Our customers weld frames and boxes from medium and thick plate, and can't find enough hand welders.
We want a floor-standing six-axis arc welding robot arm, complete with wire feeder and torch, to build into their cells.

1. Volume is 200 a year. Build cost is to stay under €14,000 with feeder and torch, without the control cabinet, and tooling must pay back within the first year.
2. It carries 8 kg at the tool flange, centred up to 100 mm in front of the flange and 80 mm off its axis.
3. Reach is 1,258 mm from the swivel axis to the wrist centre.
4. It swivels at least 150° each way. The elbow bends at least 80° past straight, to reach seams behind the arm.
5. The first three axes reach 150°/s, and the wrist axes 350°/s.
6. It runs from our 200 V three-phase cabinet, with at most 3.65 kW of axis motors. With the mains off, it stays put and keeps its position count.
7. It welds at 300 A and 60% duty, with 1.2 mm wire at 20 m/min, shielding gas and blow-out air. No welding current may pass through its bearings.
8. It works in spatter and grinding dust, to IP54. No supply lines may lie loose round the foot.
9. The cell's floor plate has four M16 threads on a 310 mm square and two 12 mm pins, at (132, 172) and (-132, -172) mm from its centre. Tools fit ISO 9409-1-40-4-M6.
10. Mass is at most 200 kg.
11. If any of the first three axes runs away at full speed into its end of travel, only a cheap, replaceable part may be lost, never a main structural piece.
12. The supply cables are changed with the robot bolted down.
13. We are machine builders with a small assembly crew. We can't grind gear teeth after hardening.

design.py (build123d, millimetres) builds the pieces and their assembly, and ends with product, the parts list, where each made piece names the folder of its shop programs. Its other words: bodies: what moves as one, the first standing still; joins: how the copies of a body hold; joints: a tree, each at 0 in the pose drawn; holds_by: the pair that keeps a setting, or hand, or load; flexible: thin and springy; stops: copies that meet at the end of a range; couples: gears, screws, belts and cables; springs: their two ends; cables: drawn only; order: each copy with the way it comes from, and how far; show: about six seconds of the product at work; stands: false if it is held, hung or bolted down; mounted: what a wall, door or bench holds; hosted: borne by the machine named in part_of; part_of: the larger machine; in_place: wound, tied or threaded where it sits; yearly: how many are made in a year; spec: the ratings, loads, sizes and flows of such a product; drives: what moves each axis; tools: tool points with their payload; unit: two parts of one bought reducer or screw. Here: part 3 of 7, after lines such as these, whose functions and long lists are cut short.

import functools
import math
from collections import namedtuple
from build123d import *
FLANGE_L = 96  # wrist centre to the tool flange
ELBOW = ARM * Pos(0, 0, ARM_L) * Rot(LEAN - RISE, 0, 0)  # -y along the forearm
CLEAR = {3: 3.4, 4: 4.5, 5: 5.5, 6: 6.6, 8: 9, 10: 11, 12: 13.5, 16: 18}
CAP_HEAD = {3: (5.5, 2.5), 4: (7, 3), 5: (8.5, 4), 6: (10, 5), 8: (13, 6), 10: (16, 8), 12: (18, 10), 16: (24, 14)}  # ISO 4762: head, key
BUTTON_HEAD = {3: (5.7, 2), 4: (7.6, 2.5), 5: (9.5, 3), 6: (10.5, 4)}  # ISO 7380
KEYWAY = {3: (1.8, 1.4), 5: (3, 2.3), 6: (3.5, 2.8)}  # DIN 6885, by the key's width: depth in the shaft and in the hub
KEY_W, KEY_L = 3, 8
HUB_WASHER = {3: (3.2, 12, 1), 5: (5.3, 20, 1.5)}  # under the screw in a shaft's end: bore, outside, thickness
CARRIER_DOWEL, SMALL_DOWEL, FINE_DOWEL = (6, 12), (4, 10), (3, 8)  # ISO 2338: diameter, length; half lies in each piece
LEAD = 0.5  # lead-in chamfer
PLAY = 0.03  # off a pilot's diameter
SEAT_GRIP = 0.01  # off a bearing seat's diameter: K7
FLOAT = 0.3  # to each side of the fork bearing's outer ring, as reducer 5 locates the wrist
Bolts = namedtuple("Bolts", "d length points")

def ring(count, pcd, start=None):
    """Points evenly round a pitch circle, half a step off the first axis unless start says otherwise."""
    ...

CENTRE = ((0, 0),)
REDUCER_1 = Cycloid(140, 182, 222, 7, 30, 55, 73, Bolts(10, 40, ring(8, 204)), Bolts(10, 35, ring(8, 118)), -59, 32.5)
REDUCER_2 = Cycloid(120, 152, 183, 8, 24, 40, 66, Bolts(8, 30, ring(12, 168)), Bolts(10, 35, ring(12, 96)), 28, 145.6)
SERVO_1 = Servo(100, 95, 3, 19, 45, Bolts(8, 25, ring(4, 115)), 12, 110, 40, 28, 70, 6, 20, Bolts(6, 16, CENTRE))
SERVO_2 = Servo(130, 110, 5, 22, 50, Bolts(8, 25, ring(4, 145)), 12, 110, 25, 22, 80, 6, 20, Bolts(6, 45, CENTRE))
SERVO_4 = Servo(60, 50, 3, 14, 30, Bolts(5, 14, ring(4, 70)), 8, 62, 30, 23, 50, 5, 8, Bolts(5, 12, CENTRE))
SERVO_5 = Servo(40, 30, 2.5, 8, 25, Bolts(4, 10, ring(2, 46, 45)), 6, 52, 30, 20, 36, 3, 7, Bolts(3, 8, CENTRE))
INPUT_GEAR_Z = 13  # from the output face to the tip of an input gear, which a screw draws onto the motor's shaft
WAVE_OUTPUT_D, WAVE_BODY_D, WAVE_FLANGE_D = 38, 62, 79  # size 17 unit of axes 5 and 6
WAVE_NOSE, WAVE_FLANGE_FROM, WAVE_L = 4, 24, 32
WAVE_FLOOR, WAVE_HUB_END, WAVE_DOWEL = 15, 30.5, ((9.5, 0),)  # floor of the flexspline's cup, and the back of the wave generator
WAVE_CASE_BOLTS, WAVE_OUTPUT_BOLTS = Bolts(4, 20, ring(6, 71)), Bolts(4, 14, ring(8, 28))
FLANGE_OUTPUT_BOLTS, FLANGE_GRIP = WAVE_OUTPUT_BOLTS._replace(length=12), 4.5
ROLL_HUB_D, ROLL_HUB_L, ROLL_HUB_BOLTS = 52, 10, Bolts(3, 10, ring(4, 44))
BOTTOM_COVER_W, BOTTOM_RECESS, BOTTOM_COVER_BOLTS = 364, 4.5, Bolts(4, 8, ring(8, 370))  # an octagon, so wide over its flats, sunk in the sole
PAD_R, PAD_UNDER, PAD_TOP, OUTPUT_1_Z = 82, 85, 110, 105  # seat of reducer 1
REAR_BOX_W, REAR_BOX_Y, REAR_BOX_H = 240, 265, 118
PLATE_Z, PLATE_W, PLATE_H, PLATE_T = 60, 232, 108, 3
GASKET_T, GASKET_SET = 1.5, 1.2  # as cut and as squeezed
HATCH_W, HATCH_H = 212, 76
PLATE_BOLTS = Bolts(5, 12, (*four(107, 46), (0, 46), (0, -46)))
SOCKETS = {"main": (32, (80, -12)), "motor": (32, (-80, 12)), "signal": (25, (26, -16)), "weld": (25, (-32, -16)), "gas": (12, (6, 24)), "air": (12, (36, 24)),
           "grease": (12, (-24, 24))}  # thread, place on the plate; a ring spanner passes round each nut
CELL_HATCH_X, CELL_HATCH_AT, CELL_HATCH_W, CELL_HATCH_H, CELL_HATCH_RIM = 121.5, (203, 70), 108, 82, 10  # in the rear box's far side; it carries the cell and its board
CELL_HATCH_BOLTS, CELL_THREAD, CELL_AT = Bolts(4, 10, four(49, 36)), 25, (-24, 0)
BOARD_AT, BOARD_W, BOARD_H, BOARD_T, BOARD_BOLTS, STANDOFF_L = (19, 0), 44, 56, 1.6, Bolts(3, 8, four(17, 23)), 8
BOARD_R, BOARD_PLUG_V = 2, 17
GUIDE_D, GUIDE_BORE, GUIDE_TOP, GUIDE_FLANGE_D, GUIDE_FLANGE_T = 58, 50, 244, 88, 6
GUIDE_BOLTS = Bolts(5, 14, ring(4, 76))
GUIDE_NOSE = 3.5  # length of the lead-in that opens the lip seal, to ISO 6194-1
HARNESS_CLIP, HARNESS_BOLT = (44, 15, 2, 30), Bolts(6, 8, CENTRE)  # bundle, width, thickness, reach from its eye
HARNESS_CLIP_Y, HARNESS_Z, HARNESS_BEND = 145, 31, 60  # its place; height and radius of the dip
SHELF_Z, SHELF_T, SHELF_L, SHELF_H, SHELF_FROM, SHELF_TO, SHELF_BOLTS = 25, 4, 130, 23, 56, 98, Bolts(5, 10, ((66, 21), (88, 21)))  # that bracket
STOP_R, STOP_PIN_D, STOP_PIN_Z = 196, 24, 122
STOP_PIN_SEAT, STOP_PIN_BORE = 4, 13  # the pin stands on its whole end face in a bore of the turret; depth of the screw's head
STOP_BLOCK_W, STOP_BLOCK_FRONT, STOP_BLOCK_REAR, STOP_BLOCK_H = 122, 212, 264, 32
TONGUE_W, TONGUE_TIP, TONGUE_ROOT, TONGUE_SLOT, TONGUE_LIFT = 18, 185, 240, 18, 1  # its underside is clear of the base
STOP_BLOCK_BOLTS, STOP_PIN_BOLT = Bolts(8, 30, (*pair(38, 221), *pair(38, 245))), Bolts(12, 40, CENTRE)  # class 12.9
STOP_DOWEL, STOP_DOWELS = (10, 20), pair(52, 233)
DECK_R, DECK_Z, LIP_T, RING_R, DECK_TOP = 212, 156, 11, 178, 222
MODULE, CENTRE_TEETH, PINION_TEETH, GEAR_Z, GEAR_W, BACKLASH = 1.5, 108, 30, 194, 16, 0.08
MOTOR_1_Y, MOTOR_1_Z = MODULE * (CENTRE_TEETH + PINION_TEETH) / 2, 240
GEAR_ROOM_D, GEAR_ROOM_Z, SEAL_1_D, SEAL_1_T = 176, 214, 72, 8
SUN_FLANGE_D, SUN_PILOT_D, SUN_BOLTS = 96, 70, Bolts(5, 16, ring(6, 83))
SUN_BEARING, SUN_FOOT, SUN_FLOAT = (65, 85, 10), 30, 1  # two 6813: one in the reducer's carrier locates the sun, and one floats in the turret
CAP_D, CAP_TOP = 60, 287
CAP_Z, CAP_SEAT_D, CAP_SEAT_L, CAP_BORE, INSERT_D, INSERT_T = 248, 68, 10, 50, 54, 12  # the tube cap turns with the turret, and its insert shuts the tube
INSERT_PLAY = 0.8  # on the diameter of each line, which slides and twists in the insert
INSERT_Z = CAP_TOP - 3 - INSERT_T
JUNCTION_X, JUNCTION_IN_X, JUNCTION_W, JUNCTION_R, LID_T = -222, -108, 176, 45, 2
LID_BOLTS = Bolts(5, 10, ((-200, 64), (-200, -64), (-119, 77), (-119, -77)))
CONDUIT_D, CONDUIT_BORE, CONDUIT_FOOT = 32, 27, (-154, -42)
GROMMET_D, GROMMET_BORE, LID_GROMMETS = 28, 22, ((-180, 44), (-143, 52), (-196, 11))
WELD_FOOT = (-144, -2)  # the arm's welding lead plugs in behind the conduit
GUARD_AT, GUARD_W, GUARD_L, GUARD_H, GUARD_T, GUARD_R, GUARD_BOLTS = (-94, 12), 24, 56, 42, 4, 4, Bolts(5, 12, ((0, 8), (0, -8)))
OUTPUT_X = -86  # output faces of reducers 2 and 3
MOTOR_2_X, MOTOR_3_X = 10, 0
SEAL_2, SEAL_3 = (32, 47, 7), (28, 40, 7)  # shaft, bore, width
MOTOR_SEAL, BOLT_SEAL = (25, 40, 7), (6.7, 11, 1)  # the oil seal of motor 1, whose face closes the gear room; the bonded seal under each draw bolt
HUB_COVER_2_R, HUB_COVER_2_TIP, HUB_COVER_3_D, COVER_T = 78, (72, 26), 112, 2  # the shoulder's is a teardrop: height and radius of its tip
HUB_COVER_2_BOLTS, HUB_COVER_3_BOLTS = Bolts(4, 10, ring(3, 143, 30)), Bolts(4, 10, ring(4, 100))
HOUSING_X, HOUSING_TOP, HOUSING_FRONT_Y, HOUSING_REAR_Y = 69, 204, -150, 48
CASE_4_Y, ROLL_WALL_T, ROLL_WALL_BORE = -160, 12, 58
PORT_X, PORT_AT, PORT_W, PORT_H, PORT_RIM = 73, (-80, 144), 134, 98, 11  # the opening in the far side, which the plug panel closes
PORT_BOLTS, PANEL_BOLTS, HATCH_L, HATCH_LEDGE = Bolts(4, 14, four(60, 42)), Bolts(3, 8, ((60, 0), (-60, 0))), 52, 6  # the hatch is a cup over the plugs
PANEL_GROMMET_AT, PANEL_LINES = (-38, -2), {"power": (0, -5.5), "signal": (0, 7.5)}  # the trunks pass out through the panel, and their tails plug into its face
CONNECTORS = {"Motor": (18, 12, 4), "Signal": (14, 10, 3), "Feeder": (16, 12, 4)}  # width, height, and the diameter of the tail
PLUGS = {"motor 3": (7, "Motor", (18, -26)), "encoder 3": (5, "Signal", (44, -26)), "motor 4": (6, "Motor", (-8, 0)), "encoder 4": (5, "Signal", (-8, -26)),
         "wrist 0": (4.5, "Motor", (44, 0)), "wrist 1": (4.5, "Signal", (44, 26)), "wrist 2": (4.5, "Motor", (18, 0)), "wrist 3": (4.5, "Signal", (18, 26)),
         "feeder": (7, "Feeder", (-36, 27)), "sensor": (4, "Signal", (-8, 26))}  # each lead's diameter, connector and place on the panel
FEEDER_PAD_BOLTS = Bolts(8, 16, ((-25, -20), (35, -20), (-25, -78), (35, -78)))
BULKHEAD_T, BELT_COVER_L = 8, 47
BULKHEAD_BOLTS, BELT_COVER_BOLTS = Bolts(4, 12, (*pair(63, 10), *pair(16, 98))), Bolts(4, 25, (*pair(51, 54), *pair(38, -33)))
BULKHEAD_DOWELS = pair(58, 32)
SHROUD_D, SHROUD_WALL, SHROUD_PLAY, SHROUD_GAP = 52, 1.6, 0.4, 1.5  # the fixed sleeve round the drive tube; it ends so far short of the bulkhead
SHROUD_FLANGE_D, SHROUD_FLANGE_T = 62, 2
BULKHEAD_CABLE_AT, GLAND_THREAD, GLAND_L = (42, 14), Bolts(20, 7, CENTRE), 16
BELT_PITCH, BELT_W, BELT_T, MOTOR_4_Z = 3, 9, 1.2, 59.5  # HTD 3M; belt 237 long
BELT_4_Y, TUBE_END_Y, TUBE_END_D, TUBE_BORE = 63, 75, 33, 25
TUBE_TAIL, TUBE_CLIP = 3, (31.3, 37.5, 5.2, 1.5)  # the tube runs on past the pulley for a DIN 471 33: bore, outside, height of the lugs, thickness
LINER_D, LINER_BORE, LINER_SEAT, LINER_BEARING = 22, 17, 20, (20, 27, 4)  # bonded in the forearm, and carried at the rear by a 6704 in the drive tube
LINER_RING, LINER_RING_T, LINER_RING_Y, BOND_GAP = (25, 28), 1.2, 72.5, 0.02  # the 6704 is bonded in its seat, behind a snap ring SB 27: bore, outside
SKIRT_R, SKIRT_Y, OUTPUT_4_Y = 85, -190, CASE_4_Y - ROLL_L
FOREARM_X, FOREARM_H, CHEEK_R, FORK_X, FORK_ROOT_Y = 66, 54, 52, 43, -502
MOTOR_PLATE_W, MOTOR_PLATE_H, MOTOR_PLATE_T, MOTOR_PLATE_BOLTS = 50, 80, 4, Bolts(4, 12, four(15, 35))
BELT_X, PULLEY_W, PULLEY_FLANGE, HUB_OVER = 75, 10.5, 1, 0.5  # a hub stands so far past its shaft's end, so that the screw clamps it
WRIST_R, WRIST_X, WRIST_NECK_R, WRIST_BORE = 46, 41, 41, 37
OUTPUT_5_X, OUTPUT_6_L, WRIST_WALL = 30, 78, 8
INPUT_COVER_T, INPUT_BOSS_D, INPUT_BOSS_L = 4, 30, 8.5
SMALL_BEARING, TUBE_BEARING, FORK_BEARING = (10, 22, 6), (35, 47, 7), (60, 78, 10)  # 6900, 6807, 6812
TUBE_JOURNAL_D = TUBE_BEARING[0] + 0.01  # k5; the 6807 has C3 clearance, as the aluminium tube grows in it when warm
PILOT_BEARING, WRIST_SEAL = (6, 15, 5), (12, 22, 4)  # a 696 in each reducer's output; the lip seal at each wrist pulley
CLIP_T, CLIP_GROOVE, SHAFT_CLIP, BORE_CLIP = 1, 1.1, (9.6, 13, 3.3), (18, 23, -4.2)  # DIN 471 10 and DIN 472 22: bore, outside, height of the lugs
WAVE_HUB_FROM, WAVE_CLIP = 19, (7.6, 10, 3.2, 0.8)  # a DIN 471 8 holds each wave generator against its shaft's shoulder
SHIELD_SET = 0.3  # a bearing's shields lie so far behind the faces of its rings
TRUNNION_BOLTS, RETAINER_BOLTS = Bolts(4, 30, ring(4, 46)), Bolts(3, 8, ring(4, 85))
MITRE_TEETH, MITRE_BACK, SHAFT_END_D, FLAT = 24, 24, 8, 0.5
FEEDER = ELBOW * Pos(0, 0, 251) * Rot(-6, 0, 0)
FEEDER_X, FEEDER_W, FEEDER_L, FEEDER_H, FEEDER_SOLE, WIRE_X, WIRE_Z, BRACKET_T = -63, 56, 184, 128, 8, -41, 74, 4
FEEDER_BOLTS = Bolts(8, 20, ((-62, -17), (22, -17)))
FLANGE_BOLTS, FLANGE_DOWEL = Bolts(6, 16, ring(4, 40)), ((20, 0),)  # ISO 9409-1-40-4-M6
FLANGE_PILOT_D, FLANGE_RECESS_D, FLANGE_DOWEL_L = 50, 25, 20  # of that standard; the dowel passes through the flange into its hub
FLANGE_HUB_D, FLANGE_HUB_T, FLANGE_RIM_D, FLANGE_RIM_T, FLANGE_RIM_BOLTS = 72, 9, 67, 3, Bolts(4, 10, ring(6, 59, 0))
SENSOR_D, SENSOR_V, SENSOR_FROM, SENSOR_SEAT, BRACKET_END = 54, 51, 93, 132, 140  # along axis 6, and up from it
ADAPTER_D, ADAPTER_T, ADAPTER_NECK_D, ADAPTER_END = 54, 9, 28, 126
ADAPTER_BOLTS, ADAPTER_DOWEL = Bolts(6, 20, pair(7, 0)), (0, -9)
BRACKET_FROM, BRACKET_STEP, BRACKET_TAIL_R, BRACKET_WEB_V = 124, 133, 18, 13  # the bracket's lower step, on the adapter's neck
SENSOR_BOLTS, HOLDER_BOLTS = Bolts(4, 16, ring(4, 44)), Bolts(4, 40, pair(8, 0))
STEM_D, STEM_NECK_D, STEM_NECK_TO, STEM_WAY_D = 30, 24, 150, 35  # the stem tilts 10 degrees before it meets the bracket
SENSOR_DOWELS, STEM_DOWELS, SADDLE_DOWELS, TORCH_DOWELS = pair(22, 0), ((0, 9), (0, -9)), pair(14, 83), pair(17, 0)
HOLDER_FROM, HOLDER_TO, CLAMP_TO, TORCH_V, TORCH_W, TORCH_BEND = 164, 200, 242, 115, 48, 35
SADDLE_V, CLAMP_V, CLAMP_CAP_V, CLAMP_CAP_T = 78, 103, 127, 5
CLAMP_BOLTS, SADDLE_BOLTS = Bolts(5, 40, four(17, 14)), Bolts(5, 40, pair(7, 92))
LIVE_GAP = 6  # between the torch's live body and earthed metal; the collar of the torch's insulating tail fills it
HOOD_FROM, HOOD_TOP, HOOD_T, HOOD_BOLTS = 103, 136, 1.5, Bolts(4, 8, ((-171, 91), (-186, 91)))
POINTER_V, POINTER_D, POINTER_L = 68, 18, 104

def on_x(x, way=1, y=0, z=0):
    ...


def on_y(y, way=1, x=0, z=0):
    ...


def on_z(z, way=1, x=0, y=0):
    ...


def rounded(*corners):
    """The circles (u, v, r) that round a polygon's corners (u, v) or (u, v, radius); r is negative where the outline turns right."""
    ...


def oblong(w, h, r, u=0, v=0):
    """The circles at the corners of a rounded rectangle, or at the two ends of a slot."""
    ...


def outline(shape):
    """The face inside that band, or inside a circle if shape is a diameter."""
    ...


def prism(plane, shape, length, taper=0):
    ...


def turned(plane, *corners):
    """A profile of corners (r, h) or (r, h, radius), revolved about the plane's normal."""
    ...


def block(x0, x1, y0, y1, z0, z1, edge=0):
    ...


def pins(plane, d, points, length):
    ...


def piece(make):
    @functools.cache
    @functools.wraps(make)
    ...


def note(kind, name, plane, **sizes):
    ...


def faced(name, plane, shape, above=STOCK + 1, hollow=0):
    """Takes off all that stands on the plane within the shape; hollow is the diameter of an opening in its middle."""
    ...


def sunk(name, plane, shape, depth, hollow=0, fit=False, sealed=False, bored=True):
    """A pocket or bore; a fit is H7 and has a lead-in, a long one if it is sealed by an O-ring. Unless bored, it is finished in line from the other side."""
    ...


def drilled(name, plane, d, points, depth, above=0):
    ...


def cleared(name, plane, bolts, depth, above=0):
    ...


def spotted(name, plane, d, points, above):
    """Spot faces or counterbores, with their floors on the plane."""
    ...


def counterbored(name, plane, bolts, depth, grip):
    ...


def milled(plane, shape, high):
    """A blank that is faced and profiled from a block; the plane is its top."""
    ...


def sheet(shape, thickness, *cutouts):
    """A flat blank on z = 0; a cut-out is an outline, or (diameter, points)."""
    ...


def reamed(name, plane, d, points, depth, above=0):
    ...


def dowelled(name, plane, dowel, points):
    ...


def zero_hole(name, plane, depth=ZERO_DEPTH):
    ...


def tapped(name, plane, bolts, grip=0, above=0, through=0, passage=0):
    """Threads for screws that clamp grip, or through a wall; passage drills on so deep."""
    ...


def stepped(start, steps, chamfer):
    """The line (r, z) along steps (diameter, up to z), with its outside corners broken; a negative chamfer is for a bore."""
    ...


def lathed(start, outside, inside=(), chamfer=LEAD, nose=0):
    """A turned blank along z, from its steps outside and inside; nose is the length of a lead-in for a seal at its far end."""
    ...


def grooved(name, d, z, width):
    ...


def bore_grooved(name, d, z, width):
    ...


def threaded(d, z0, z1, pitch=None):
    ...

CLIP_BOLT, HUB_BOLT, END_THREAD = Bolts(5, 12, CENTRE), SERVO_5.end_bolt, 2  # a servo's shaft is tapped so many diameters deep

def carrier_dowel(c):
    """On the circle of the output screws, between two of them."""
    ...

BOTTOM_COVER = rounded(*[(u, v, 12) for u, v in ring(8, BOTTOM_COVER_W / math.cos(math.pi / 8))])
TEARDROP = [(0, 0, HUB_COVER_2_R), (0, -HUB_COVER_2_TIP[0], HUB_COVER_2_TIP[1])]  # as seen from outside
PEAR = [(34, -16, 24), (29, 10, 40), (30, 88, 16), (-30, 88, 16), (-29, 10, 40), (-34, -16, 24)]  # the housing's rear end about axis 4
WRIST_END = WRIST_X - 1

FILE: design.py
# ---------------------------------------------------------------- turned pieces, along z
def gear_teeth(count, z, width):
    """Cuts the involute gaps into a blank; a tooth stands on +x."""
    note("hob", "teeth", Plane.XY, module=MODULE, teeth=count, z0=z, z1=z + width, backlash=BACKLASH)
    pitch = MODULE * count / 2
    base, root, tip = pitch * math.cos(math.radians(20)), pitch - 1.25 * MODULE, pitch + MODULE + 0.2
    involute = lambda r: math.tan(a := math.acos(min(base / r, 1))) - a
    half_gap = lambda r: (math.pi * MODULE / 2 + BACKLASH) / 2 / pitch + involute(r) - involute(pitch)
    flanks = [[(r * math.cos(half_gap(r)), way * r * math.sin(half_gap(r))) for r in (root, (root + tip) / 2, tip)] for way in (-1, 1)]
    gap = Face(Wire([Edge.make_three_point_arc(*flanks[0]), Edge.make_line(flanks[0][2], flanks[1][2]), Edge.make_three_point_arc(*flanks[1]), Edge.make_line(flanks[1][0], flanks[0][0])]))
    cutter = Solid.extrude(Pos(0, 0, z) * gap, (0, 0, width))
    add([Rot(0, 0, 360 * (k + 0.5) / count) * cutter for k in range(count)], mode=Mode.SUBTRACT)


def keyway(width, to, z0, z1):
    note("keyway", "keyway", Plane.XY, w=width, to=to, z0=z0, z1=z1)
    add(block(0, to, -width / 2, width / 2, z0, z1), mode=Mode.SUBTRACT)


def key_seat(name, d, z):
    """On +x, with its middle at z."""
    sunk(name, on_x(d / 2), oblong(KEY_W, KEY_L, KEY_W / 2, 0, z), KEYWAY[KEY_W][0])


def hub_end(name, z, way):
    """The end of a wrist shaft, at z: a key seat, and the thread for the screw that clamps the hub."""
    key_seat(f"key seat for the {name}", END_D, z - way * KEY_FROM_END)
    tapped(f"screw of the {name}", on_z(z, way), HUB_BOLT, HUB_OVER + HUB_WASHER[HUB_BOLT.d][2])


KEY_FROM_END = KEY_L / 2 + 1


@piece
def make_guide_tube():
    with BuildPart() as tube:
        lathed(-GUIDE_FLANGE_T, [(GUIDE_FLANGE_D, 0), (GUIDE_D - PLAY, GUIDE_TOP - PAD_UNDER)], [(GUIDE_BORE, GUIDE_TOP - PAD_UNDER)], 1, GUIDE_NOSE)
        grooved("O-ring groove", GUIDE_D - 4, 8, 3.3)
        cleared("flange screws", on_z(-GUIDE_FLANGE_T, -1), GUIDE_BOLTS, GUIDE_FLANGE_T)
    return tube.part


@piece
def make_tube_cap():
    """It is pressed into the turret from below, and stands over the guide tube's mouth."""
    length = CAP_TOP - CAP_Z
    with BuildPart() as cap:
        lathed(0, [(CAP_SEAT_D + 0.05, CAP_SEAT_L), (CAP_D, length)], [(CAP_BORE, length)], 0.8)
        bore_grooved("groove for the insert", INSERT_D, INSERT_Z - CAP_Z, INSERT_T)
    return cap.part


@piece
def make_centre_gear():
    with BuildPart() as gear:
        lathed(0, [(MODULE * (CENTRE_TEETH + 2), GEAR_W)], [(SUN_PILOT_D, GEAR_W / 2), (138, GEAR_W)])
        cleared("screws", on_z(0, -1), SUN_BOLTS, GEAR_W / 2)
        gear_teeth(CENTRE_TEETH, 0, GEAR_W)
    return gear.part


PINION_Z = GEAR_Z - 1
PINION_L = MOTOR_1_Z - SERVO_1.pilot_h - 0.5 - PINION_Z


@piece
def make_pinion():
    with BuildPart() as pinion:
        lathed(0, [(MODULE * (PINION_TEETH + 2), GEAR_W + 2), (36, PINION_L)], [(SERVO_1.shaft, PINION_L)])
        keyway(SERVO_1.key, SERVO_1.shaft / 2 + KEYWAY[SERVO_1.key][1], 0, PINION_L)
        gear_teeth(PINION_TEETH, 0, GEAR_W + 2)
    return pinion.part


@piece
def make_stop_pin():
    length = DECK_Z + STOP_PIN_SEAT - STOP_PIN_Z
    with BuildPart() as pin:
        lathed(0, [(STOP_PIN_D - PLAY, length)], [(19, STOP_PIN_BORE), (13, length)])
    return pin.part


DRIVE_TUBE_Y, TUBE_BEARING_Y = CASE_4_Y + ROLL_HUB_L, HOUSING_REAR_Y + (BULKHEAD_T - TUBE_BEARING[2]) / 2
TUBE_KEY_Y, SHROUD_Y = BELT_4_Y + 1, CASE_4_Y + SHROUD_PLAY

@piece
def make_drive_tube():
    end, shoulder, groove = (y - DRIVE_TUBE_Y for y in (TUBE_END_Y + TUBE_TAIL, TUBE_BEARING_Y, LINER_RING_Y))
    with BuildPart() as tube:
        lathed(-3, [(34 - PLAY, 0), (ROLL_HUB_D, 4), (38, shoulder), (TUBE_JOURNAL_D, shoulder + TUBE_BEARING[2] - 0.5), (TUBE_END_D - PLAY, end)],
               [(TUBE_BORE, groove - LINER_BEARING[2]), (LINER_BEARING[1] + BOND_GAP, end)], 0.4)
        bore_grooved("snap ring groove", LINER_RING[1], groove, LINER_RING_T + 0.1)
        grooved("circlip groove", TUBE_CLIP[0], BELT_4_Y + PULLEY_W - DRIVE_TUBE_Y, TUBE_CLIP[3] + 0.1)
        cleared("flange screws", on_z(0, -1), ROLL_HUB_BOLTS, 4)
        key_seat("key seat for the pulley", TUBE_END_D - PLAY, TUBE_KEY_Y - DRIVE_TUBE_Y)
    return tube.part


@piece
def make_tube_shroud():
    """It keeps the leads off the drive tube. Its bell is bonded in the wall behind reducer 4, whose case shuts the flange in; its tail stands free."""
    bell, r, flange, length = (ROLL_WALL_BORE - SHROUD_PLAY) / 2, SHROUD_D / 2, SHROUD_FLANGE_D / 2, HOUSING_REAR_Y - SHROUD_GAP - SHROUD_Y
    outside = [(bell, SHROUD_FLANGE_T), (bell, 22), (r, 30), (r, length)]
    with BuildPart() as shroud:
        add(turned(Plane.XY, (flange, 0), (flange, SHROUD_FLANGE_T), *outside, *[(u - SHROUD_WALL, v) for u, v in outside[:0:-1]], (bell - SHROUD_WALL, 1), (bell - SHROUD_WALL + 1, 0)))
    return shroud.part


END_D, JOURNAL_D, PILOT_JOURNAL_D, FORK_JOURNAL_D = SHAFT_END_D - 0.02, SMALL_BEARING[0] + 0.01, PILOT_BEARING[0] + 0.005, FORK_BEARING[0] + 0.01
SLIP_JOURNAL_D, SMALL_SEAT_D, SLIP_SEAT_D = SMALL_BEARING[0] - 0.01, SMALL_BEARING[1] - SEAT_GRIP, SMALL_BEARING[1] + 0.01  # each bearing is pressed on one ring only
INPUT_END = INPUT_COVER_T + INPUT_BOSS_L
INPUT_SHOULDER = CLIP_T + SMALL_BEARING[2]  # from the reducer's back; the shaft's circlip lies on the bearing's inner side, and the cover's on its outer side


@piece
def make_input_cover():
    with BuildPart() as cover:
        lathed(-2, [(50 - PLAY, 0), (WAVE_FLANGE_D, INPUT_COVER_T), (INPUT_BOSS_D - PLAY, INPUT_END)], [(19, CLIP_T), (SLIP_SEAT_D, INPUT_END)], 0.4)
        bore_grooved("circlip groove", BORE_CLIP[1], INPUT_SHOULDER, CLIP_GROOVE)
        cleared("case screws", on_z(INPUT_COVER_T), WAVE_CASE_BOLTS, INPUT_COVER_T)
    return cover.part


MITRE_FRONT = 9  # from the wrist centre to the small end of a mitre gear
INPUT_5 = BELT_X - OUTPUT_5_X - WAVE_L, PULLEY_W - HUB_OVER  # from the reducer's back to the shoulder of pulley or mitre gear, and the length of its seat
INPUT_6 = OUTPUT_6_L - WAVE_L - MITRE_BACK, MITRE_BACK - MITRE_FRONT - HUB_OVER


@piece
def make_input_shaft(shoulder, seat):
    """It runs in a bearing to each side of the wave generator; z = 0 is the reducer's back."""
    floor, hub = WAVE_FLOOR - WAVE_L, WAVE_HUB_END - WAVE_L
    with BuildPart() as shaft:
        lathed(floor - PILOT_BEARING[2], [(PILOT_JOURNAL_D, floor), (END_D, hub), (JOURNAL_D, INPUT_SHOULDER), (WRIST_SEAL[0], shoulder), (END_D, shoulder + seat)], chamfer=0.3)
        grooved("circlip groove", SHAFT_CLIP[0], CLIP_T - CLIP_GROOVE, CLIP_GROOVE)
        grooved("groove for the wave generator's circlip", WAVE_CLIP[0], WAVE_HUB_FROM - WAVE_L - WAVE_CLIP[3] - 0.1, WAVE_CLIP[3] + 0.1)
        faced("flat for the wave generator", on_x(SHAFT_END_D / 2 - FLAT), oblong(12, hub - floor + 5, 3, 0, (floor + hub - 7) / 2), above=FLAT + 0.5)
        hub_end("hub", shoulder + seat, 1)
    return shaft.part


CROSS_FROM, CROSS_TO = MITRE_FRONT + HUB_OVER, BELT_X + PULLEY_W - HUB_OVER
CROSS_BEARINGS = MITRE_BACK + 1, FOREARM_X - SMALL_BEARING[2]
SLEEVE_L, TRUNNION_END = CROSS_BEARINGS[1] - CROSS_BEARINGS[0] - SMALL_BEARING[2], FOREARM_X + 1 + WRIST_SEAL[2]


@piece
def make_cross_shaft():
    """z is measured from the wrist centre. The mitre gear's screw clamps shim, inner rings and sleeve against the collar."""
    with BuildPart() as shaft:
        lathed(CROSS_FROM, [(END_D, MITRE_BACK + 0.3), (SLIP_JOURNAL_D, FOREARM_X), (WRIST_SEAL[0], BELT_X), (END_D, CROSS_TO)], chamfer=0.3)
        hub_end("mitre gear", CROSS_FROM, -1)
        hub_end("pulley", CROSS_TO, 1)
    return shaft.part


@piece
def make_trunnion():
    """z is measured from the wrist centre. The inner bearing takes the mitre gear's thrust, and the outer one has 0.1 to float."""
    (start, outer), width = CROSS_BEARINGS, SMALL_BEARING[2]
    with BuildPart() as trunnion:
        lathed(start, [(WRIST_BORE - PLAY, WRIST_END), (64, FOREARM_X - FORK_BEARING[2] - FLOAT), (FORK_JOURNAL_D, FOREARM_X), (INPUT_BOSS_D, TRUNNION_END)],
               [(SMALL_SEAT_D, start + width), (19, outer - 0.1), (SLIP_SEAT_D, TRUNNION_END)])
        counterbored("screws", on_z(FOREARM_X), TRUNNION_BOLTS, 5, FOREARM_X - WRIST_END - 5)
    return trunnion.part


FLANGE_T, FLANGE_RIM = FLANGE_L - OUTPUT_6_L, FLANGE_HUB_T + FLANGE_RIM_T
FLANGE_DOWEL_Z = FLANGE_T + 6 - FLANGE_DOWEL_L
FLANGE_DOWEL_SLOT = [(FLANGE_DOWEL[0][0] + along, 0, 3) for along in (-0.5, 0.5)]  # the registers centre, and the dowel only clocks


@piece
def make_flange_hub():
    """It takes the reducer's screws, so that the flange's recess stays whole; its skirt covers the output bearing."""
    top = on_z(FLANGE_HUB_T)
    with BuildPart() as hub:
        lathed(-16, [(FLANGE_HUB_D, FLANGE_RIM)], [(WAVE_BODY_D + 2, -3), (WAVE_OUTPUT_D, 0), (14, FLANGE_HUB_T), (FLANGE_RIM_D, FLANGE_RIM)])
        counterbored("output screws", top, FLANGE_OUTPUT_BOLTS, FLANGE_HUB_T - FLANGE_GRIP, FLANGE_GRIP)
        tapped("flange", top, FLANGE_RIM_BOLTS, FLANGE_RIM_T)
        sunk("slot for the tool's dowel", top, FLANGE_DOWEL_SLOT, FLANGE_HUB_T - FLANGE_DOWEL_Z)
        reamed("output dowel", top, FINE_DOWEL[0], WAVE_DOWEL, FLANGE_HUB_T + 1)
        zero_hole("zero of axis 6", on_y(FLANGE_HUB_D / 2, 1, 0, 3))
    return hub.part


@piece
def make_tool_flange():
    """ISO 9409-1-40-4-M6: a pilot of 50 h8, 6 high, and a recess of 25 H7, 9 deep."""
    with BuildPart() as flange:
        lathed(FLANGE_HUB_T, [(FLANGE_RIM_D - PLAY, FLANGE_RIM), (FLANGE_PILOT_D - PLAY, FLANGE_T)], [(FLANGE_RECESS_D, FLANGE_T)])
        cleared("rim screws", on_z(FLANGE_RIM), FLANGE_RIM_BOLTS, FLANGE_RIM_T)
        tapped("tool screws", on_z(FLANGE_T), FLANGE_BOLTS, through=FLANGE_T - FLANGE_HUB_T)
        reamed("dowel", on_z(FLANGE_T), 6, FLANGE_DOWEL, FLANGE_T - FLANGE_HUB_T + 1)
    return flange.part


@piece
def make_flange_adapter():
    """It fits ISO 9409-1-40-4-M6; z runs along axis 6 from the flange. Its rim is flatted to clear the collision sensor."""
    face, end = on_z(0, -1), on_z(ADAPTER_END - FLANGE_L)
    with BuildPart() as adapter:
        lathed(-3, [(FLANGE_RECESS_D - PLAY, 0), (ADAPTER_D, ADAPTER_T), (ADAPTER_NECK_D - PLAY, ADAPTER_END - FLANGE_L)])
        sunk("flat for the sensor", face, oblong(52, 16, 7, 0, SENSOR_D / 2 - SENSOR_V - 7), ADAPTER_T + 0.5)
        cleared("flange screws", face, FLANGE_BOLTS, ADAPTER_T)
        sunk("slot for the flange's dowel", face, FLANGE_DOWEL_SLOT, ADAPTER_T + 0.5)
        tapped("bracket", end, ADAPTER_BOLTS, BRACKET_STEP - ADAPTER_END)
        dowelled("bracket's dowel", end, SMALL_DOWEL, [ADAPTER_DOWEL])
    return adapter.part


@piece
def make_pointer():
    with BuildPart() as pointer:
        lathed(-12, [(8, 0), (POINTER_D, POINTER_L - 12), (12, POINTER_L - 5), (6, POINTER_L)], chamfer=1)
        grooved("thread relief", 6.2, -2.5, 2.5)
        threaded(8, -12, -2.5)
        for way in (1, -1):
            faced("spanner flat", on_x(way * 8, way, 0, POINTER_L - 20), oblong(30, 9, 3), above=2)
    return pointer.part


LINER_L = TUBE_END_Y + 1 - OUTPUT_4_Y + LINER_SEAT


@piece
def make_cable_liner():
    with BuildPart() as liner:
        lathed(0, [(LINER_BEARING[0] - PLAY, LINER_SEAT + 1), (LINER_D, LINER_L - (TUBE_END_Y - LINER_RING_Y) - LINER_BEARING[2] - 3), (LINER_BEARING[0] - 0.01, LINER_L)], [(LINER_BORE, LINER_L)], 0.4)
    return liner.part


# ---------------------------------------------------------------- milled pieces
@piece
def make_stop_block():
    """An E that lies about axis 1: the arms are screwed and dowelled down, and the tongue between them is free to bend."""
    top, under, half = on_z(STOP_BLOCK_H), on_z(0, -1), STOP_BLOCK_W / 2
    with BuildPart() as stop:
        milled(top, oblong(STOP_BLOCK_W, STOP_BLOCK_REAR - TONGUE_TIP, 3, 0, (STOP_BLOCK_REAR + TONGUE_TIP) / 2), STOP_BLOCK_H)
        for way in (1, -1):
            sunk("way for the stop pin", top, oblong(half, 40, 8, way * (TONGUE_W + half) / 2, STOP_BLOCK_FRONT - 20), STOP_BLOCK_H + 0.5)
            sunk("slot beside the tongue", top, oblong(TONGUE_SLOT, 50, 8, way * (TONGUE_W + TONGUE_SLOT) / 2, TONGUE_ROOT - 25), STOP_BLOCK_H + 0.5)
        counterbored("screws", top, STOP_BLOCK_BOLTS, 14, STOP_BLOCK_H - 14)
        sunk("relief under the tongue", under, oblong(TONGUE_W + TONGUE_SLOT, 80, 8, 0, 32 - TONGUE_ROOT), TONGUE_LIFT)
        dowelled("dowels", under, STOP_DOWEL, [(x, -y) for x, y in STOP_DOWELS])
    return stop.part


@piece
def make_bulkhead():
    """z = 0 is its rear face; motor 4 slides in the slots to tension the belt."""
    front = on_z(BULKHEAD_T)
    with BuildPart() as plate:
        milled(front, PEAR, BULKHEAD_T)
        sunk("seat of the tube bearing", front, TUBE_BEARING[1], BULKHEAD_T + 1, fit=True)  # the outer ring floats, as reducer 4 locates the tube
        reamed("dowels", front, SMALL_DOWEL[0], BULKHEAD_DOWELS, BULKHEAD_T + 1)
        sunk("slot for the motor's pilot", front, oblong(SERVO_4.pilot + 0.2, SERVO_4.pilot + 3.2, SERVO_4.pilot / 2 + 0.1, 0, MOTOR_4_Z), BULKHEAD_T + 1)
        for u, v in SERVO_4.bolts.points:
            sunk("slot for a motor screw", front, oblong(CLEAR[5], CLEAR[5] + 3, CLEAR[5] / 2, u, v + MOTOR_4_Z), BULKHEAD_T + 1)
        tapped("cable gland", on_z(0, -1, *BULKHEAD_CABLE_AT), GLAND_THREAD, through=BULKHEAD_T)
        cleared("belt cover screws", front, BELT_COVER_BOLTS, BULKHEAD_T)
        cleared("screws", front, BULKHEAD_BOLTS, BULKHEAD_T)
        spotted("screw seats", on_z(4, -1), 7.6, [(u, -v) for u, v in BULKHEAD_BOLTS.points], 4)
    return plate.part


@piece
def make_torch_bracket():
    """A thin stepped plate from the adapter's neck to the collision sensor; z runs along axis 6 from the wrist centre."""
    under, seat, half = on_z(BRACKET_FROM, -1), on_z(SENSOR_SEAT, -1, 0, SENSOR_V), SENSOR_D / 2 + 1
    with BuildPart() as bracket:
        milled(under, [(0, -SENSOR_V, half), (0, 0, BRACKET_TAIL_R)], BRACKET_END - BRACKET_FROM)
        sunk("room for the sensor", under, oblong(90, 76, 10, 0, -SENSOR_V + half - 38), SENSOR_SEAT - BRACKET_FROM)
        sunk("seat of the adapter's neck", under, ADAPTER_NECK_D, ADAPTER_END - BRACKET_FROM, fit=True)
        cleared("screws", on_z(ADAPTER_END, -1), ADAPTER_BOLTS, BRACKET_STEP - ADAPTER_END)
        reamed("adapter's dowel", on_z(ADAPTER_END, -1), SMALL_DOWEL[0], [(ADAPTER_DOWEL[0], -ADAPTER_DOWEL[1])], BRACKET_STEP - ADAPTER_END + 1)
        sunk("way for the sensor's stem", seat, STEM_WAY_D, BRACKET_END - SENSOR_SEAT + 1)
        reamed("sensor dowels", seat, FINE_DOWEL[0], SENSOR_DOWELS, BRACKET_END - SENSOR_SEAT + 1)
        cleared("sensor screws", seat, SENSOR_BOLTS, BRACKET_END - SENSOR_SEAT)
        sunk("step", on_z(BRACKET_END), oblong(76, 40, 10, 0, BRACKET_WEB_V - 20), BRACKET_END - BRACKET_STEP)
    return bracket.part


HOLDER_W = TORCH_W - 2 * HOOD_T


@piece
def make_torch_holder():
    """z runs along axis 6 from the sensor's stem."""
    length, low = HOLDER_TO - HOLDER_FROM, SENSOR_V - 16
    with BuildPart() as holder:
        milled(on_z(length), rounded((-15, low, 6), (15, low, 6), (HOLDER_W / 2, low + 34, 20), (HOLDER_W / 2, CLAMP_V - LIVE_GAP, 2), (-HOLDER_W / 2, CLAMP_V - LIVE_GAP, 2), (-HOLDER_W / 2, low + 34, 20)), length)
        counterbored("stem screws", on_z(length, 1, 0, SENSOR_V), HOLDER_BOLTS, 4, length - 4)
        tapped("pointer", on_z(length, 1, 0, POINTER_V), Bolts(8, 12, CENTRE))
        tapped("saddle", on_z(length), SADDLE_BOLTS, 30)
        dowelled("saddle dowels", on_z(length), SMALL_DOWEL, SADDLE_DOWELS)
        dowelled("stem dowels", on_z(0, -1, 0, SENSOR_V), SMALL_DOWEL, STEM_DOWELS)
        for way in (1, -1):
            tapped("hood", on_x(way * HOLDER_W / 2, way), HOOD_BOLTS._replace(points=[(v, way * (-w - HOLDER_FROM)) for w, v in HOOD_BOLTS.points]), HOOD_T)
    return holder.part


CLAMP_L = CLAMP_TO - HOLDER_TO


@piece
def make_torch_saddle():
    """It insulates the live torch from the robot; z runs along axis 6 from the holder."""
    with BuildPart() as saddle:
        milled(on_z(CLAMP_L), oblong(TORCH_W, CLAMP_V - SADDLE_V, 2, 0, (CLAMP_V + SADDLE_V) / 2), CLAMP_L)
        counterbored("screws", on_z(CLAMP_L), SADDLE_BOLTS, CLAMP_L - 30, 30)
        tapped("torch", on_y(CLAMP_V, 1, 0, CLAMP_L / 2), CLAMP_BOLTS, CLAMP_CAP_V + CLAMP_CAP_T - CLAMP_V)
        dowelled("torch dowels", on_y(CLAMP_V, 1, 0, CLAMP_L / 2), SMALL_DOWEL, TORCH_DOWELS)
        dowelled("holder dowels", on_z(0, -1), SMALL_DOWEL, [(u, -v) for u, v in SADDLE_DOWELS])
    return saddle.part


# ---------------------------------------------------------------- sheet pieces
def clearance(bolts):
    return CLEAR[bolts.d], bolts.points


@piece
def make_connector_plate():
    with BuildPart() as plate:
        sheet(oblong(PLATE_W, PLATE_H, 5), PLATE_T, clearance(PLATE_BOLTS), clearance(SHELF_BOLTS), *[(d + 0.4, [at]) for d, at in SOCKETS.values()])
    return plate.part


@piece
def make_battery_hatch():
    with BuildPart() as hatch:
        sheet(oblong(CELL_HATCH_W, CELL_HATCH_H, 5), COVER_T, clearance(CELL_HATCH_BOLTS), (CELL_THREAD + 0.4, [CELL_AT]))
        drilled("standoffs", on_z(COVER_T, 1, *BOARD_AT), 4.2, BOARD_BOLTS.points, COVER_T + 1)
    return hatch.part


@piece
def make_bottom_cover():
    with BuildPart() as cover:
        sheet(BOTTOM_COVER, COVER_T, clearance(BOTTOM_COVER_BOLTS))
    return cover.part


@piece
def make_plate_gasket():
    with BuildPart() as gasket:
        sheet(oblong(PLATE_W, PLATE_H, 5), GASKET_T, clearance(PLATE_BOLTS), oblong(HATCH_W, HATCH_H, 8))
    return gasket.part


@piece
def make_battery_board():
    with BuildPart() as board:
        sheet(oblong(BOARD_W, BOARD_H, BOARD_R), BOARD_T, (3.2, BOARD_BOLTS.points))
    return board.part


@piece
def make_box_lid():
    with BuildPart() as lid:
        shape = rounded((JUNCTION_X + 1, 1 - JUNCTION_W / 2, JUNCTION_R - 1), (JUNCTION_IN_X - 1, 1 - JUNCTION_W / 2, 9), (JUNCTION_IN_X - 1, JUNCTION_W / 2 - 1, 9), (JUNCTION_X + 1, JUNCTION_W / 2 - 1, JUNCTION_R - 1))
        sheet(shape, LID_T, clearance(LID_BOLTS), (CONDUIT_D + 0.4, [CONDUIT_FOOT]), (SOCKETS["weld"][0] + 0.4, [WELD_FOOT]), (GROMMET_D, LID_GROMMETS))
    return lid.part


@piece
def make_shoulder_cover():
    with BuildPart() as cover:
        sheet(TEARDROP, COVER_T, clearance(HUB_COVER_2_BOLTS))
    return cover.part


@piece
def make_elbow_cover():
    with BuildPart() as cover:
        sheet(HUB_COVER_3_D, COVER_T, clearance(HUB_COVER_3_BOLTS))
    return cover.part


@piece
def make_plug_panel():
    windows = [oblong(CONNECTORS[kind][0] + 0.2, CONNECTORS[kind][1] + 0.2, 0.5, *at) for _, kind, at in PLUGS.values()]
    with BuildPart() as panel:
        sheet(oblong(PORT_W, PORT_H, 8), COVER_T, clearance(PORT_BOLTS), clearance(PANEL_BOLTS), (GROMMET_D, [PANEL_GROMMET_AT]), *windows)
    return panel.part


@piece
def make_end_washer():
    with BuildPart() as washer:
        sheet(30, 3, clearance(SERVO_1.end_bolt))
    return washer.part


@piece
def make_motor_plate():
    with BuildPart() as plate:
        slots = [oblong(CLEAR[4] + 3, CLEAR[4], CLEAR[4] / 2, *at) for at in MOTOR_PLATE_BOLTS.points]
        sheet(oblong(MOTOR_PLATE_W, MOTOR_PLATE_H + 1, 6), MOTOR_PLATE_T, (SERVO_5.pilot + 0.3, CENTRE), *slots)
        tapped("motor", on_z(MOTOR_PLATE_T), SERVO_5.bolts, through=MOTOR_PLATE_T)
    return plate.part


@piece
def make_bearing_retainer():
    with BuildPart() as retainer:
        sheet(92, COVER_T, (FORK_BEARING[1] - 4, CENTRE), clearance(RETAINER_BOLTS))
    return retainer.part


@piece
def make_clamp_cap():
    with BuildPart() as cap:
        sheet(oblong(TORCH_W, CLAMP_L, 2), CLAMP_CAP_T, clearance(CLAMP_BOLTS))
    return cap.part


def channel(width, high, t, legs=(-1, 1)):
    """The section of a U that stands on v = 0, bent at a radius of one thickness; with one leg, an L."""
    w = width / 2
    left = [(-w + t, t, t), (-w + t, high), (-w, high), (-w, 0, 2 * t)]
    right = [(w, 0, 2 * t), (w, high), (w - t, high), (w - t, t, t)] if 1 in legs else [(w, 0), (w, t)]
    return rounded(*right, *left)


@piece
def make_cable_guard():
    with BuildPart() as guard:
        extrude(on_x(-GUARD_W / 2) * outline(channel(GUARD_L, GUARD_H, GUARD_T)), GUARD_W)
        fillet(guard.edges().filter_by(Axis.Y).group_by(Axis.Z)[-1], GUARD_R)
        add(pins(Plane.XY, *clearance(GUARD_BOLTS), GUARD_T), mode=Mode.SUBTRACT)
    return guard.part


SHELF_EYE = REAR_BOX_Y + GASKET_SET - HARNESS_CLIP_Y, HARNESS_CLIP[3]


def shelf_plan(heel):
    """The harness bracket from above, beginning at x = heel; its arm swings in under the harness."""
    neck, near, far = 4 * SHELF_T, -8, SHELF_EYE[1] + 12
    return rounded((heel, SHELF_FROM), (neck, SHELF_FROM, 10), (SHELF_L - 18, near, 4), (SHELF_L, near, 4), (SHELF_L, far, 6), (neck, SHELF_TO, 10), (heel, SHELF_TO))


@piece
def make_harness_bracket():
    """An L: x = 0 lies on the inside of the connector plate, and z = 0 is the underside of its arm."""
    with BuildPart() as bracket:
        extrude(on_y(SHELF_TO, -1, SHELF_L / 2) * outline(channel(SHELF_L, SHELF_H, SHELF_T, (-1,))), SHELF_L)
        add(prism(Plane.XY, shelf_plan(0), SHELF_H), mode=Mode.INTERSECT)
        tapped("connector plate", on_x(0, -1, 0, PLATE_Z - SHELF_Z), SHELF_BOLTS, through=SHELF_T)
        tapped("harness clip", on_z(SHELF_T, 1, *SHELF_EYE), HARNESS_BOLT, through=SHELF_T)
    return bracket.part


BRACKET_W, BRACKET_SOLE_X, BRACKET_CLIP = 120, FEEDER_X - BRACKET_T, 24
BRACKET_TOPS = [(p.Y, p.Z - HOUSING_TOP) for p in ((ELBOW.inverse() * FEEDER * Pos(0, way * (FEEDER_L / 2 - 2), -0.5)).position for way in (1, -1))]
BRACKET_HOLES = [(p.Y, p.Z - HOUSING_TOP) for p in ((ELBOW.inverse() * FEEDER * Pos(0, *at)).position for at in FEEDER_BOLTS.points)]


@piece
def make_feeder_bracket():
    """z = 0 lies on the elbow housing; the upright's top edge slopes with the feeder."""
    (rear, low), (front, high) = BRACKET_TOPS
    far = BRACKET_SOLE_X + BRACKET_W
    with BuildPart() as bracket:
        extrude(on_y(rear, -1, BRACKET_SOLE_X + BRACKET_W / 2) * outline(channel(BRACKET_W, high, BRACKET_T, (-1,))), rear - front)
        add(prism(on_x(BRACKET_SOLE_X), rounded((rear, low), (rear, high + 1), (front, high + 1), (front, high)), BRACKET_T), mode=Mode.SUBTRACT)
        add(prism(Plane.XY, rounded((far, 0), (far, rear), (BRACKET_SOLE_X + BRACKET_CLIP, rear)), BRACKET_T), mode=Mode.SUBTRACT)
        add(pins(Plane.XY, *clearance(FEEDER_PAD_BOLTS), BRACKET_T) + pins(on_x(BRACKET_SOLE_X), CLEAR[FEEDER_BOLTS.d], BRACKET_HOLES, BRACKET_T), mode=Mode.SUBTRACT)
    return bracket.part


HOOD_SKIRT, HOOD_TAB, HOOD_TAB_FROM, HOOD_END = 25, 52, HOLDER_FROM - 2, HOLDER_TO - LIVE_GAP


@piece
def make_torch_hood():
    """It lies on its back: z = 0 is its top, and y runs along axis 6 from the wrist centre."""
    with BuildPart() as hood:
        extrude(on_y(HOOD_END, -1) * outline(channel(TORCH_W, HOOD_TAB, HOOD_T)), HOOD_END - HOOD_FROM)
        add(block(-30, 30, HOOD_FROM - 1, HOOD_TAB_FROM, HOOD_SKIRT, HOOD_TAB + 1), mode=Mode.SUBTRACT)
        add(pins(on_x(-30), CLEAR[HOOD_BOLTS.d], [(-w, HOOD_TOP - v) for w, v in HOOD_BOLTS.points], 60), mode=Mode.SUBTRACT)
    return hood.part


# ---------------------------------------------------------------- bought parts
def hexagon(across, z0, z1):
    return Solid.extrude(Face(Wire.make_polygon([(u, v, z0) for u, v in ring(6, across / math.cos(math.pi / 6), 0)])), (0, 0, z1 - z0))


def shank(d, length):
    return (0, -length), (0.4 * d, -length), (d / 2, 0.1 * d - length), (d / 2, 0)


@functools.cache
def make_screw(standard, d, length):
    with BuildPart() as screw:
        if standard == "ISO4762":
            head, key = CAP_HEAD[d]
            add(turned(Plane.XY, *shank(d, length), (head / 2, 0), (head / 2, 0.9 * d), (0.45 * head, d), (0, d)))
            add(hexagon(key, 0.45 * d, d), mode=Mode.SUBTRACT)
        elif standard == "ISO7380":
            head, key = BUTTON_HEAD[d]
            add(turned(Plane.XY, *shank(d, length), (head / 2, 0), (head / 2, 0.08 * d), (0.45 * head, 0.22 * d), (0.6 * key, 0.55 * d), (0, 0.55 * d)))
            add(hexagon(key, 0.2 * d, d), mode=Mode.SUBTRACT)
        elif standard == "ISO4017":
            add([turned(Plane.XY, *shank(d, length), (0, 0)), hexagon(13, 0, 5.3)])
        else:
            add(turned(Plane.XY, *shank(d, length), (0, 0)))
            add(hexagon(d / 2, -0.39 * length, 0), mode=Mode.SUBTRACT)
    return screw.part


@functools.cache
def make_ring(bore, outside, high):
    with BuildPart() as part:
        Cylinder(outside / 2, high, align=(Align.CENTER, Align.CENTER, Align.MIN))
        Hole(bore / 2)
    return part.part


@piece
def make_nut(d, across, high):
    with BuildPart() as nut:
        add(hexagon(across, 0, high))
        Hole(d / 2)
        note("nut", "thread", Plane.XY, d=d, pitch=1.5, z0=0, z1=high)
    return nut.part


@piece
def make_dowel(d, length):
    with BuildPart() as dowel:
        lathed(0, [(d, length)], chamfer=d / 10)
    return dowel.part

@piece
def make_diamond_pin(d, length):
    """The shank is s6, and the head g6. The head is relieved toward +x and -x, so that it only clocks what a pilot or a round dowel centres."""
    lands = rounded((0.36 * d, 0), (0.1 * d, 0.55 * d), (-0.1 * d, 0.55 * d), (-0.36 * d, 0), (-0.1 * d, -0.55 * d), (0.1 * d, -0.55 * d))
    with BuildPart() as pin:
        add(turned(Plane.XY, (0, 0), *stepped(0, [(d - 0.02, length)], d / 10), (0, length)) & prism(Plane.XY, lands, length))
        add(turned(Plane.XY, (0, 0), *stepped(0, [(d + 0.025, length / 2 - 0.2)], d / 10), (0, length / 2 - 0.2)))
    return pin.part


@functools.cache
def make_key():
    """It stands on x = 0, along z."""
    with BuildPart() as key:
        extrude(on_x(0) * outline(oblong(KEY_W - 0.01, KEY_L - 0.1, KEY_W / 2 - 0.005)), KEY_W)
    return key.part


@functools.cache
def make_circlip(bore, outside, lug=0, thick=CLIP_T):
    """As it lies in its groove. The lugs stand out from the groove's floor, or in if their height is negative; a snap ring has none."""
    floor, gap, wide = bore if lug > 0 else outside, outside / 10, abs(lug)
    with BuildPart() as clip:
        add(make_ring(bore, outside, thick))
        if lug:
            eyes = [(math.sqrt(((floor + lug) / 2) ** 2 - (gap + wide / 2) ** 2), side * (gap + wide / 2)) for side in (1, -1)]
            add(make_ring(*sorted((floor, floor + 2 * lug)), thick) & block(0, outside, -gap - wide, gap + wide, 0, thick))
            add(pins(Plane.XY, 0.45 * wide, eyes, thick), mode=Mode.SUBTRACT)
        add(block(0, outside, -gap, gap, 0, thick), mode=Mode.SUBTRACT)
    return clip.part


@functools.cache
def make_insert(d, length, lines):
    """A separator, with a loose hole for each line (diameter, place)."""
    with BuildPart() as insert:
        extrude(outline(d), length)
        add([prism(on_z(0, 1, *at), size + INSERT_PLAY, length) for size, at in lines], mode=Mode.SUBTRACT)
    return insert.part


def pulley_r(teeth):
    return teeth * BELT_PITCH / math.pi / 2 - 0.38


@piece
def make_pulley(teeth, bore, key, hub=None, nose=0, flanged=False):
    """HTD 3M, keyed on +x. The teeth stand on z = 0; the hub (diameter, length) reaches back to the shaft's shoulder, and the nose on past its end."""
    r, depth, (hub_d, hub_l) = pulley_r(teeth), 1.25, hub or (0, 0)
    with BuildPart() as pulley:
        lathed(-hub_l, [(hub_d, 0)] * bool(hub) + [(2 * r, PULLEY_W)] + [(hub_d, PULLEY_W + nose)] * bool(nose), [(bore, PULLEY_W + nose)], 0.3)
        groove = prism(Plane.XY, oblong(4, 2, 1, r - depth + 2, 0), PULLEY_W)
        add([Rot(0, 0, 360 * (k + 0.5) / teeth) * groove for k in range(teeth)], mode=Mode.SUBTRACT)
        if flanged:
            add([Pos(0, 0, z) * make_ring(2 * r - 4, 2 * r + 4, PULLEY_FLANGE) for z in (-PULLEY_FLANGE, PULLEY_W)])
        keyway(key, bore / 2 + KEYWAY[key][1], -hub_l, PULLEY_W + nose)
    return pulley.part


def motor_pulley(teeth, s, hub_d, reach):
    """Its teeth begin so far from the motor's flange. It is the flanged one of its pair."""
    return make_pulley(teeth, s.shaft, s.key, (hub_d, reach - s.pilot_h - 0.5), s.shaft_l + HUB_OVER - reach - PULLEY_W, True)


@functools.cache
def make_o_ring(bore, cord=2.5):
    with BuildPart() as seal:
        Torus(bore / 2 + cord / 2, cord / 2)
    return seal.part


@functools.cache
def make_lip_seal(shaft, bore, width):
    with BuildPart() as seal:
        r, out = shaft / 2, bore / 2 + 0.02
        add(turned(Plane.XY, (out, 0), (out, width), (r + 1, width), (r - 0.3, 2), (r + 1, 0.5), (r + 2.5, 0.5), (r + 2.5, width - 1.5), (out - 1.5, width - 1.5), (out - 1.5, 0)))
    return seal.part


@functools.cache
def make_bearing(sizes, which):
    """The row of balls is drawn as a bead on the inner ring, which runs in the outer ring's groove"""
    bore, outside, width = sizes
    race, rim, ball = bore + 0.32 * (outside - bore), bore + 0.76 * (outside - bore), 0.07 * (outside - bore)
    with BuildPart() as bearing:
        if which == "inner":
            lathed(0, [(race, width)], [(bore, width)], 0.3)
        else:
            lathed(0, [(outside, width)], [(rim, SHIELD_SET), (race + 0.06, width - SHIELD_SET), (rim, width)], 0.15)
        with Locations((0, 0, width / 2)):
            Torus(race / 2, ball if which == "inner" else ball + 0.03, mode=Mode.ADD if which == "inner" else Mode.SUBTRACT)
    return bearing.part


def servo_section(s, z, length):
    """The square frame, fluted at its corners for the flange screws."""
    pcd = 2 * math.hypot(*s.bolts.points[0])
    frame = prism(on_z(z), oblong(s.side, s.side, s.side / 10), length) & prism(on_z(z), pcd, length)
    return frame - pins(on_z(z), CAP_HEAD[s.bolts.d][0] + 2, ring(4, pcd), length)


def servo_plug(s, z, base):
    wide = 1.3 * s.plug + 2
    return block(-wide / 2, wide / 2, base - 2, base + s.plug, z - wide / 2, z + wide / 2, s.plug / 5)


def plug_z(s):
    """Where the power plug and the encoder plug stand along a servo."""
    return 0.7 * s.stator_l if s is not SERVO_2 else s.stator_l - 16, s.stator_l + s.brake_l + s.encoder_l / 2


@piece
def make_servo_stator(s):
    """z = 0 is the flange face, and the shaft points to -z."""
    with BuildPart() as stator:
        extrude(outline(oblong(s.side, s.side, s.side / 12)), s.flange_t)
        add([servo_section(s, s.flange_t, s.stator_l - s.flange_t), servo_plug(s, plug_z(s)[0], s.side / 2), turned(Plane.XY, (0, -s.pilot_h), (s.pilot / 2 - LEAD, -s.pilot_h), (s.pilot / 2 - PLAY / 2, LEAD - s.pilot_h), (s.pilot / 2 - PLAY / 2, 0), (0, 0))])
        journal, core = s.shaft / 2 + 3.03, s.side / 4 + 0.4
        add(turned(Plane.XY, (0, -s.pilot_h), (journal, -s.pilot_h), (journal, 0.15 * s.stator_l), (core, 0.15 * s.stator_l), (core, 0.88 * s.stator_l), (journal, 0.88 * s.stator_l), (journal, s.stator_l), (0, s.stator_l)), mode=Mode.SUBTRACT)
        if s is SERVO_1:
            add(prism(on_z(-s.pilot_h), *MOTOR_SEAL[1:]), mode=Mode.SUBTRACT)
        if s is SERVO_4:
            tapped("flange", on_z(0, -1), s.bolts, through=s.flange_t)
        else:
            add(pins(Plane.XY, *clearance(s.bolts), s.flange_t), mode=Mode.SUBTRACT)
    return stator.part


@piece
def make_servo_rotor(s):
    """Shaft, magnet core, brake disc and code disc."""
    r, journal, core, collar = s.shaft / 2 - 0.01, s.shaft / 2 + 3, s.side / 4, -s.pilot_h - 0.5
    a, b, disc, code = 0.15 * s.stator_l + 0.1, 0.88 * s.stator_l - 0.1, s.stator_l + 3, s.stator_l + s.brake_l + 4
    with BuildPart() as rotor:
        add(turned(Plane.XY, (0, -s.shaft_l), (r - LEAD, -s.shaft_l), (r, LEAD - s.shaft_l), (r, collar), (journal, collar), (journal, a), (core, a), (core, b), (journal, b), (journal, disc), (0.36 * s.side, disc),
                   (0.36 * s.side, disc + 4), (r, disc + 4), (r, code), (0.36 * s.encoder_d, code), (0.36 * s.encoder_d, code + 1.5), (0, code + 1.5)))
        add(prism(on_x(r - KEYWAY[s.key][0]), oblong(s.key - 0.02, s.shaft_l - 14, s.key / 2 - 0.01, 0, -s.shaft_l / 2 - 4), s.key))
        tapped("shaft end", on_z(-s.shaft_l, -1), s.end_bolt._replace(length=END_THREAD * s.end_bolt.d + 1))
    return rotor.part


@piece
def make_servo_brake(s):
    with BuildPart() as brake:
        add(servo_section(s, s.stator_l, s.brake_l))
        add([prism(on_z(s.stator_l), 0.72 * s.side + 1, 7.2), prism(on_z(s.stator_l), s.shaft + 1, s.brake_l)], mode=Mode.SUBTRACT)
    return brake.part


@piece
def make_servo_encoder(s):
    z, r = s.stator_l + s.brake_l, s.encoder_d / 2
    with BuildPart() as encoder:
        add([turned(on_z(z), (0, 0), (r, 0), (r, s.encoder_l, 3), (0, s.encoder_l)), servo_plug(s._replace(plug=min(s.plug, 13)), plug_z(s)[1], r)])
        add(prism(on_z(z), s.encoder_d - 5, s.encoder_l - 8), mode=Mode.SUBTRACT)
    return encoder.part


def cycloid_bore(c):
    return c.output + min(20, c.body - c.output - 10)


def main_bearing_z(c):
    return c.nose + 5, c.length - 16


@piece
def make_cycloid_case(c):
    """z = 0 is the output face; the motor comes from +z."""
    (first, last), bore = main_bearing_z(c), cycloid_bore(c)
    with BuildPart() as case:
        lathed(c.nose, [(c.body - PLAY, c.flange_from), (c.flange, c.flange_to), (c.body - PLAY, c.length)], [(c.output + 0.1, first), (bore, last + 12), (c.output + 4, c.length)])
        grooved("O-ring groove", c.body - 4, c.flange_to + 6, 3.3)
        add(pins(on_z(c.flange_from), *clearance(c.case_bolts), c.flange_to - c.flange_from), mode=Mode.SUBTRACT)
    return case.part


@functools.cache
def make_main_bearing(c):
    return make_ring(c.output + 0.03, cycloid_bore(c), 12)


def input_steps(c, s):
    """An input gear: the pinion and the sleeve that takes the motor's shaft. Reducer 1 has a hollow sun, with a journal at each end. Their teeth aren't drawn"""
    if c is REDUCER_1:
        top, neck, (journal, _, width) = GEAR_Z - OUTPUT_1_Z, GEAR_ROOM_Z - OUTPUT_1_Z, SUN_BEARING
        return SUN_FOOT, [(journal + 0.01, SUN_FOOT + width), (70, 46), (80, 58), (72, top - 10), (SUN_FLANGE_D, top), (SUN_PILOT_D - PLAY, neck), (journal + 0.01, neck + width)]
    seal, end = (SEAL_2, MOTOR_2_X - s.pilot_h - 1) if c is REDUCER_2 else (SEAL_3, MOTOR_3_X - s.pilot_h - 1)
    return INPUT_GEAR_Z, [(18, 41), (seal[0], end - OUTPUT_X)]


@piece
def make_cycloid_carrier(c, s):
    """Output flange and the pack of cycloid discs between the main bearings."""
    (first, last), (start, steps) = main_bearing_z(c), input_steps(c, s)
    with BuildPart() as carrier:
        lathed(0, [(c.output - PLAY, first + 12.05), (cycloid_bore(c) - 0.5, last - 0.05), (c.output - PLAY, c.length - 2)])
        if c is REDUCER_1:
            add([prism(on_z(SUN_FOOT), SUN_BEARING[1], SUN_BEARING[2]), prism(on_z(SUN_FOOT - 1), 81, c.length)], mode=Mode.SUBTRACT)
            Hole(GUIDE_D / 2 + 1.5)
        else:
            add([prism(on_z(start - 9), steps[0][0] + 1, c.length), prism(on_z(steps[0][1] - 1), steps[1][0] + 1, c.length)], mode=Mode.SUBTRACT)
        add([make_ring(c.output - 9.8, c.output - 3.2, 2), *pins(Plane.XY, 5, [(c.grease, 0)], c.length)], mode=Mode.SUBTRACT)
        tapped("output", on_z(0, -1), c.output_bolts, 18)
        dowelled("dowel", on_z(0, -1), CARRIER_DOWEL, carrier_dowel(c))
    return carrier.part


@piece
def make_cycloid_input(c, s):
    start, steps = input_steps(c, s)
    end = steps[-1][1]
    with BuildPart() as gear:
        if c is REDUCER_1:
            lathed(start, steps, [(GUIDE_D + 3, end)])
            tapped("centre gear", on_z(GEAR_Z - OUTPUT_1_Z), SUN_BOLTS, through=10)
        else:
            tip = (MOTOR_2_X if c is REDUCER_2 else MOTOR_3_X) - s.shaft_l - OUTPUT_X
            lathed(start, steps, [(CLEAR[s.end_bolt.d], tip), (s.shaft, end)])
            keyway(s.key, s.shaft / 2 + KEYWAY[s.key][1], tip, end)
    return gear.part


@piece
def make_wave_case():
    """Circular spline and the outer ring of the crossed roller bearing; z = 0 is the output face."""
    with BuildPart() as case:
        lathed(WAVE_NOSE, [(WAVE_BODY_D - PLAY, WAVE_FLANGE_FROM), (WAVE_FLANGE_D, WAVE_L)], [(WAVE_OUTPUT_D + 0.04, 7), (50.06, 14), (44.2, WAVE_L - 2), (50, WAVE_L)], 0.3)
        add(pins(on_z(WAVE_FLANGE_FROM), *clearance(WAVE_CASE_BOLTS), WAVE_L - WAVE_FLANGE_FROM), mode=Mode.SUBTRACT)
    return case.part
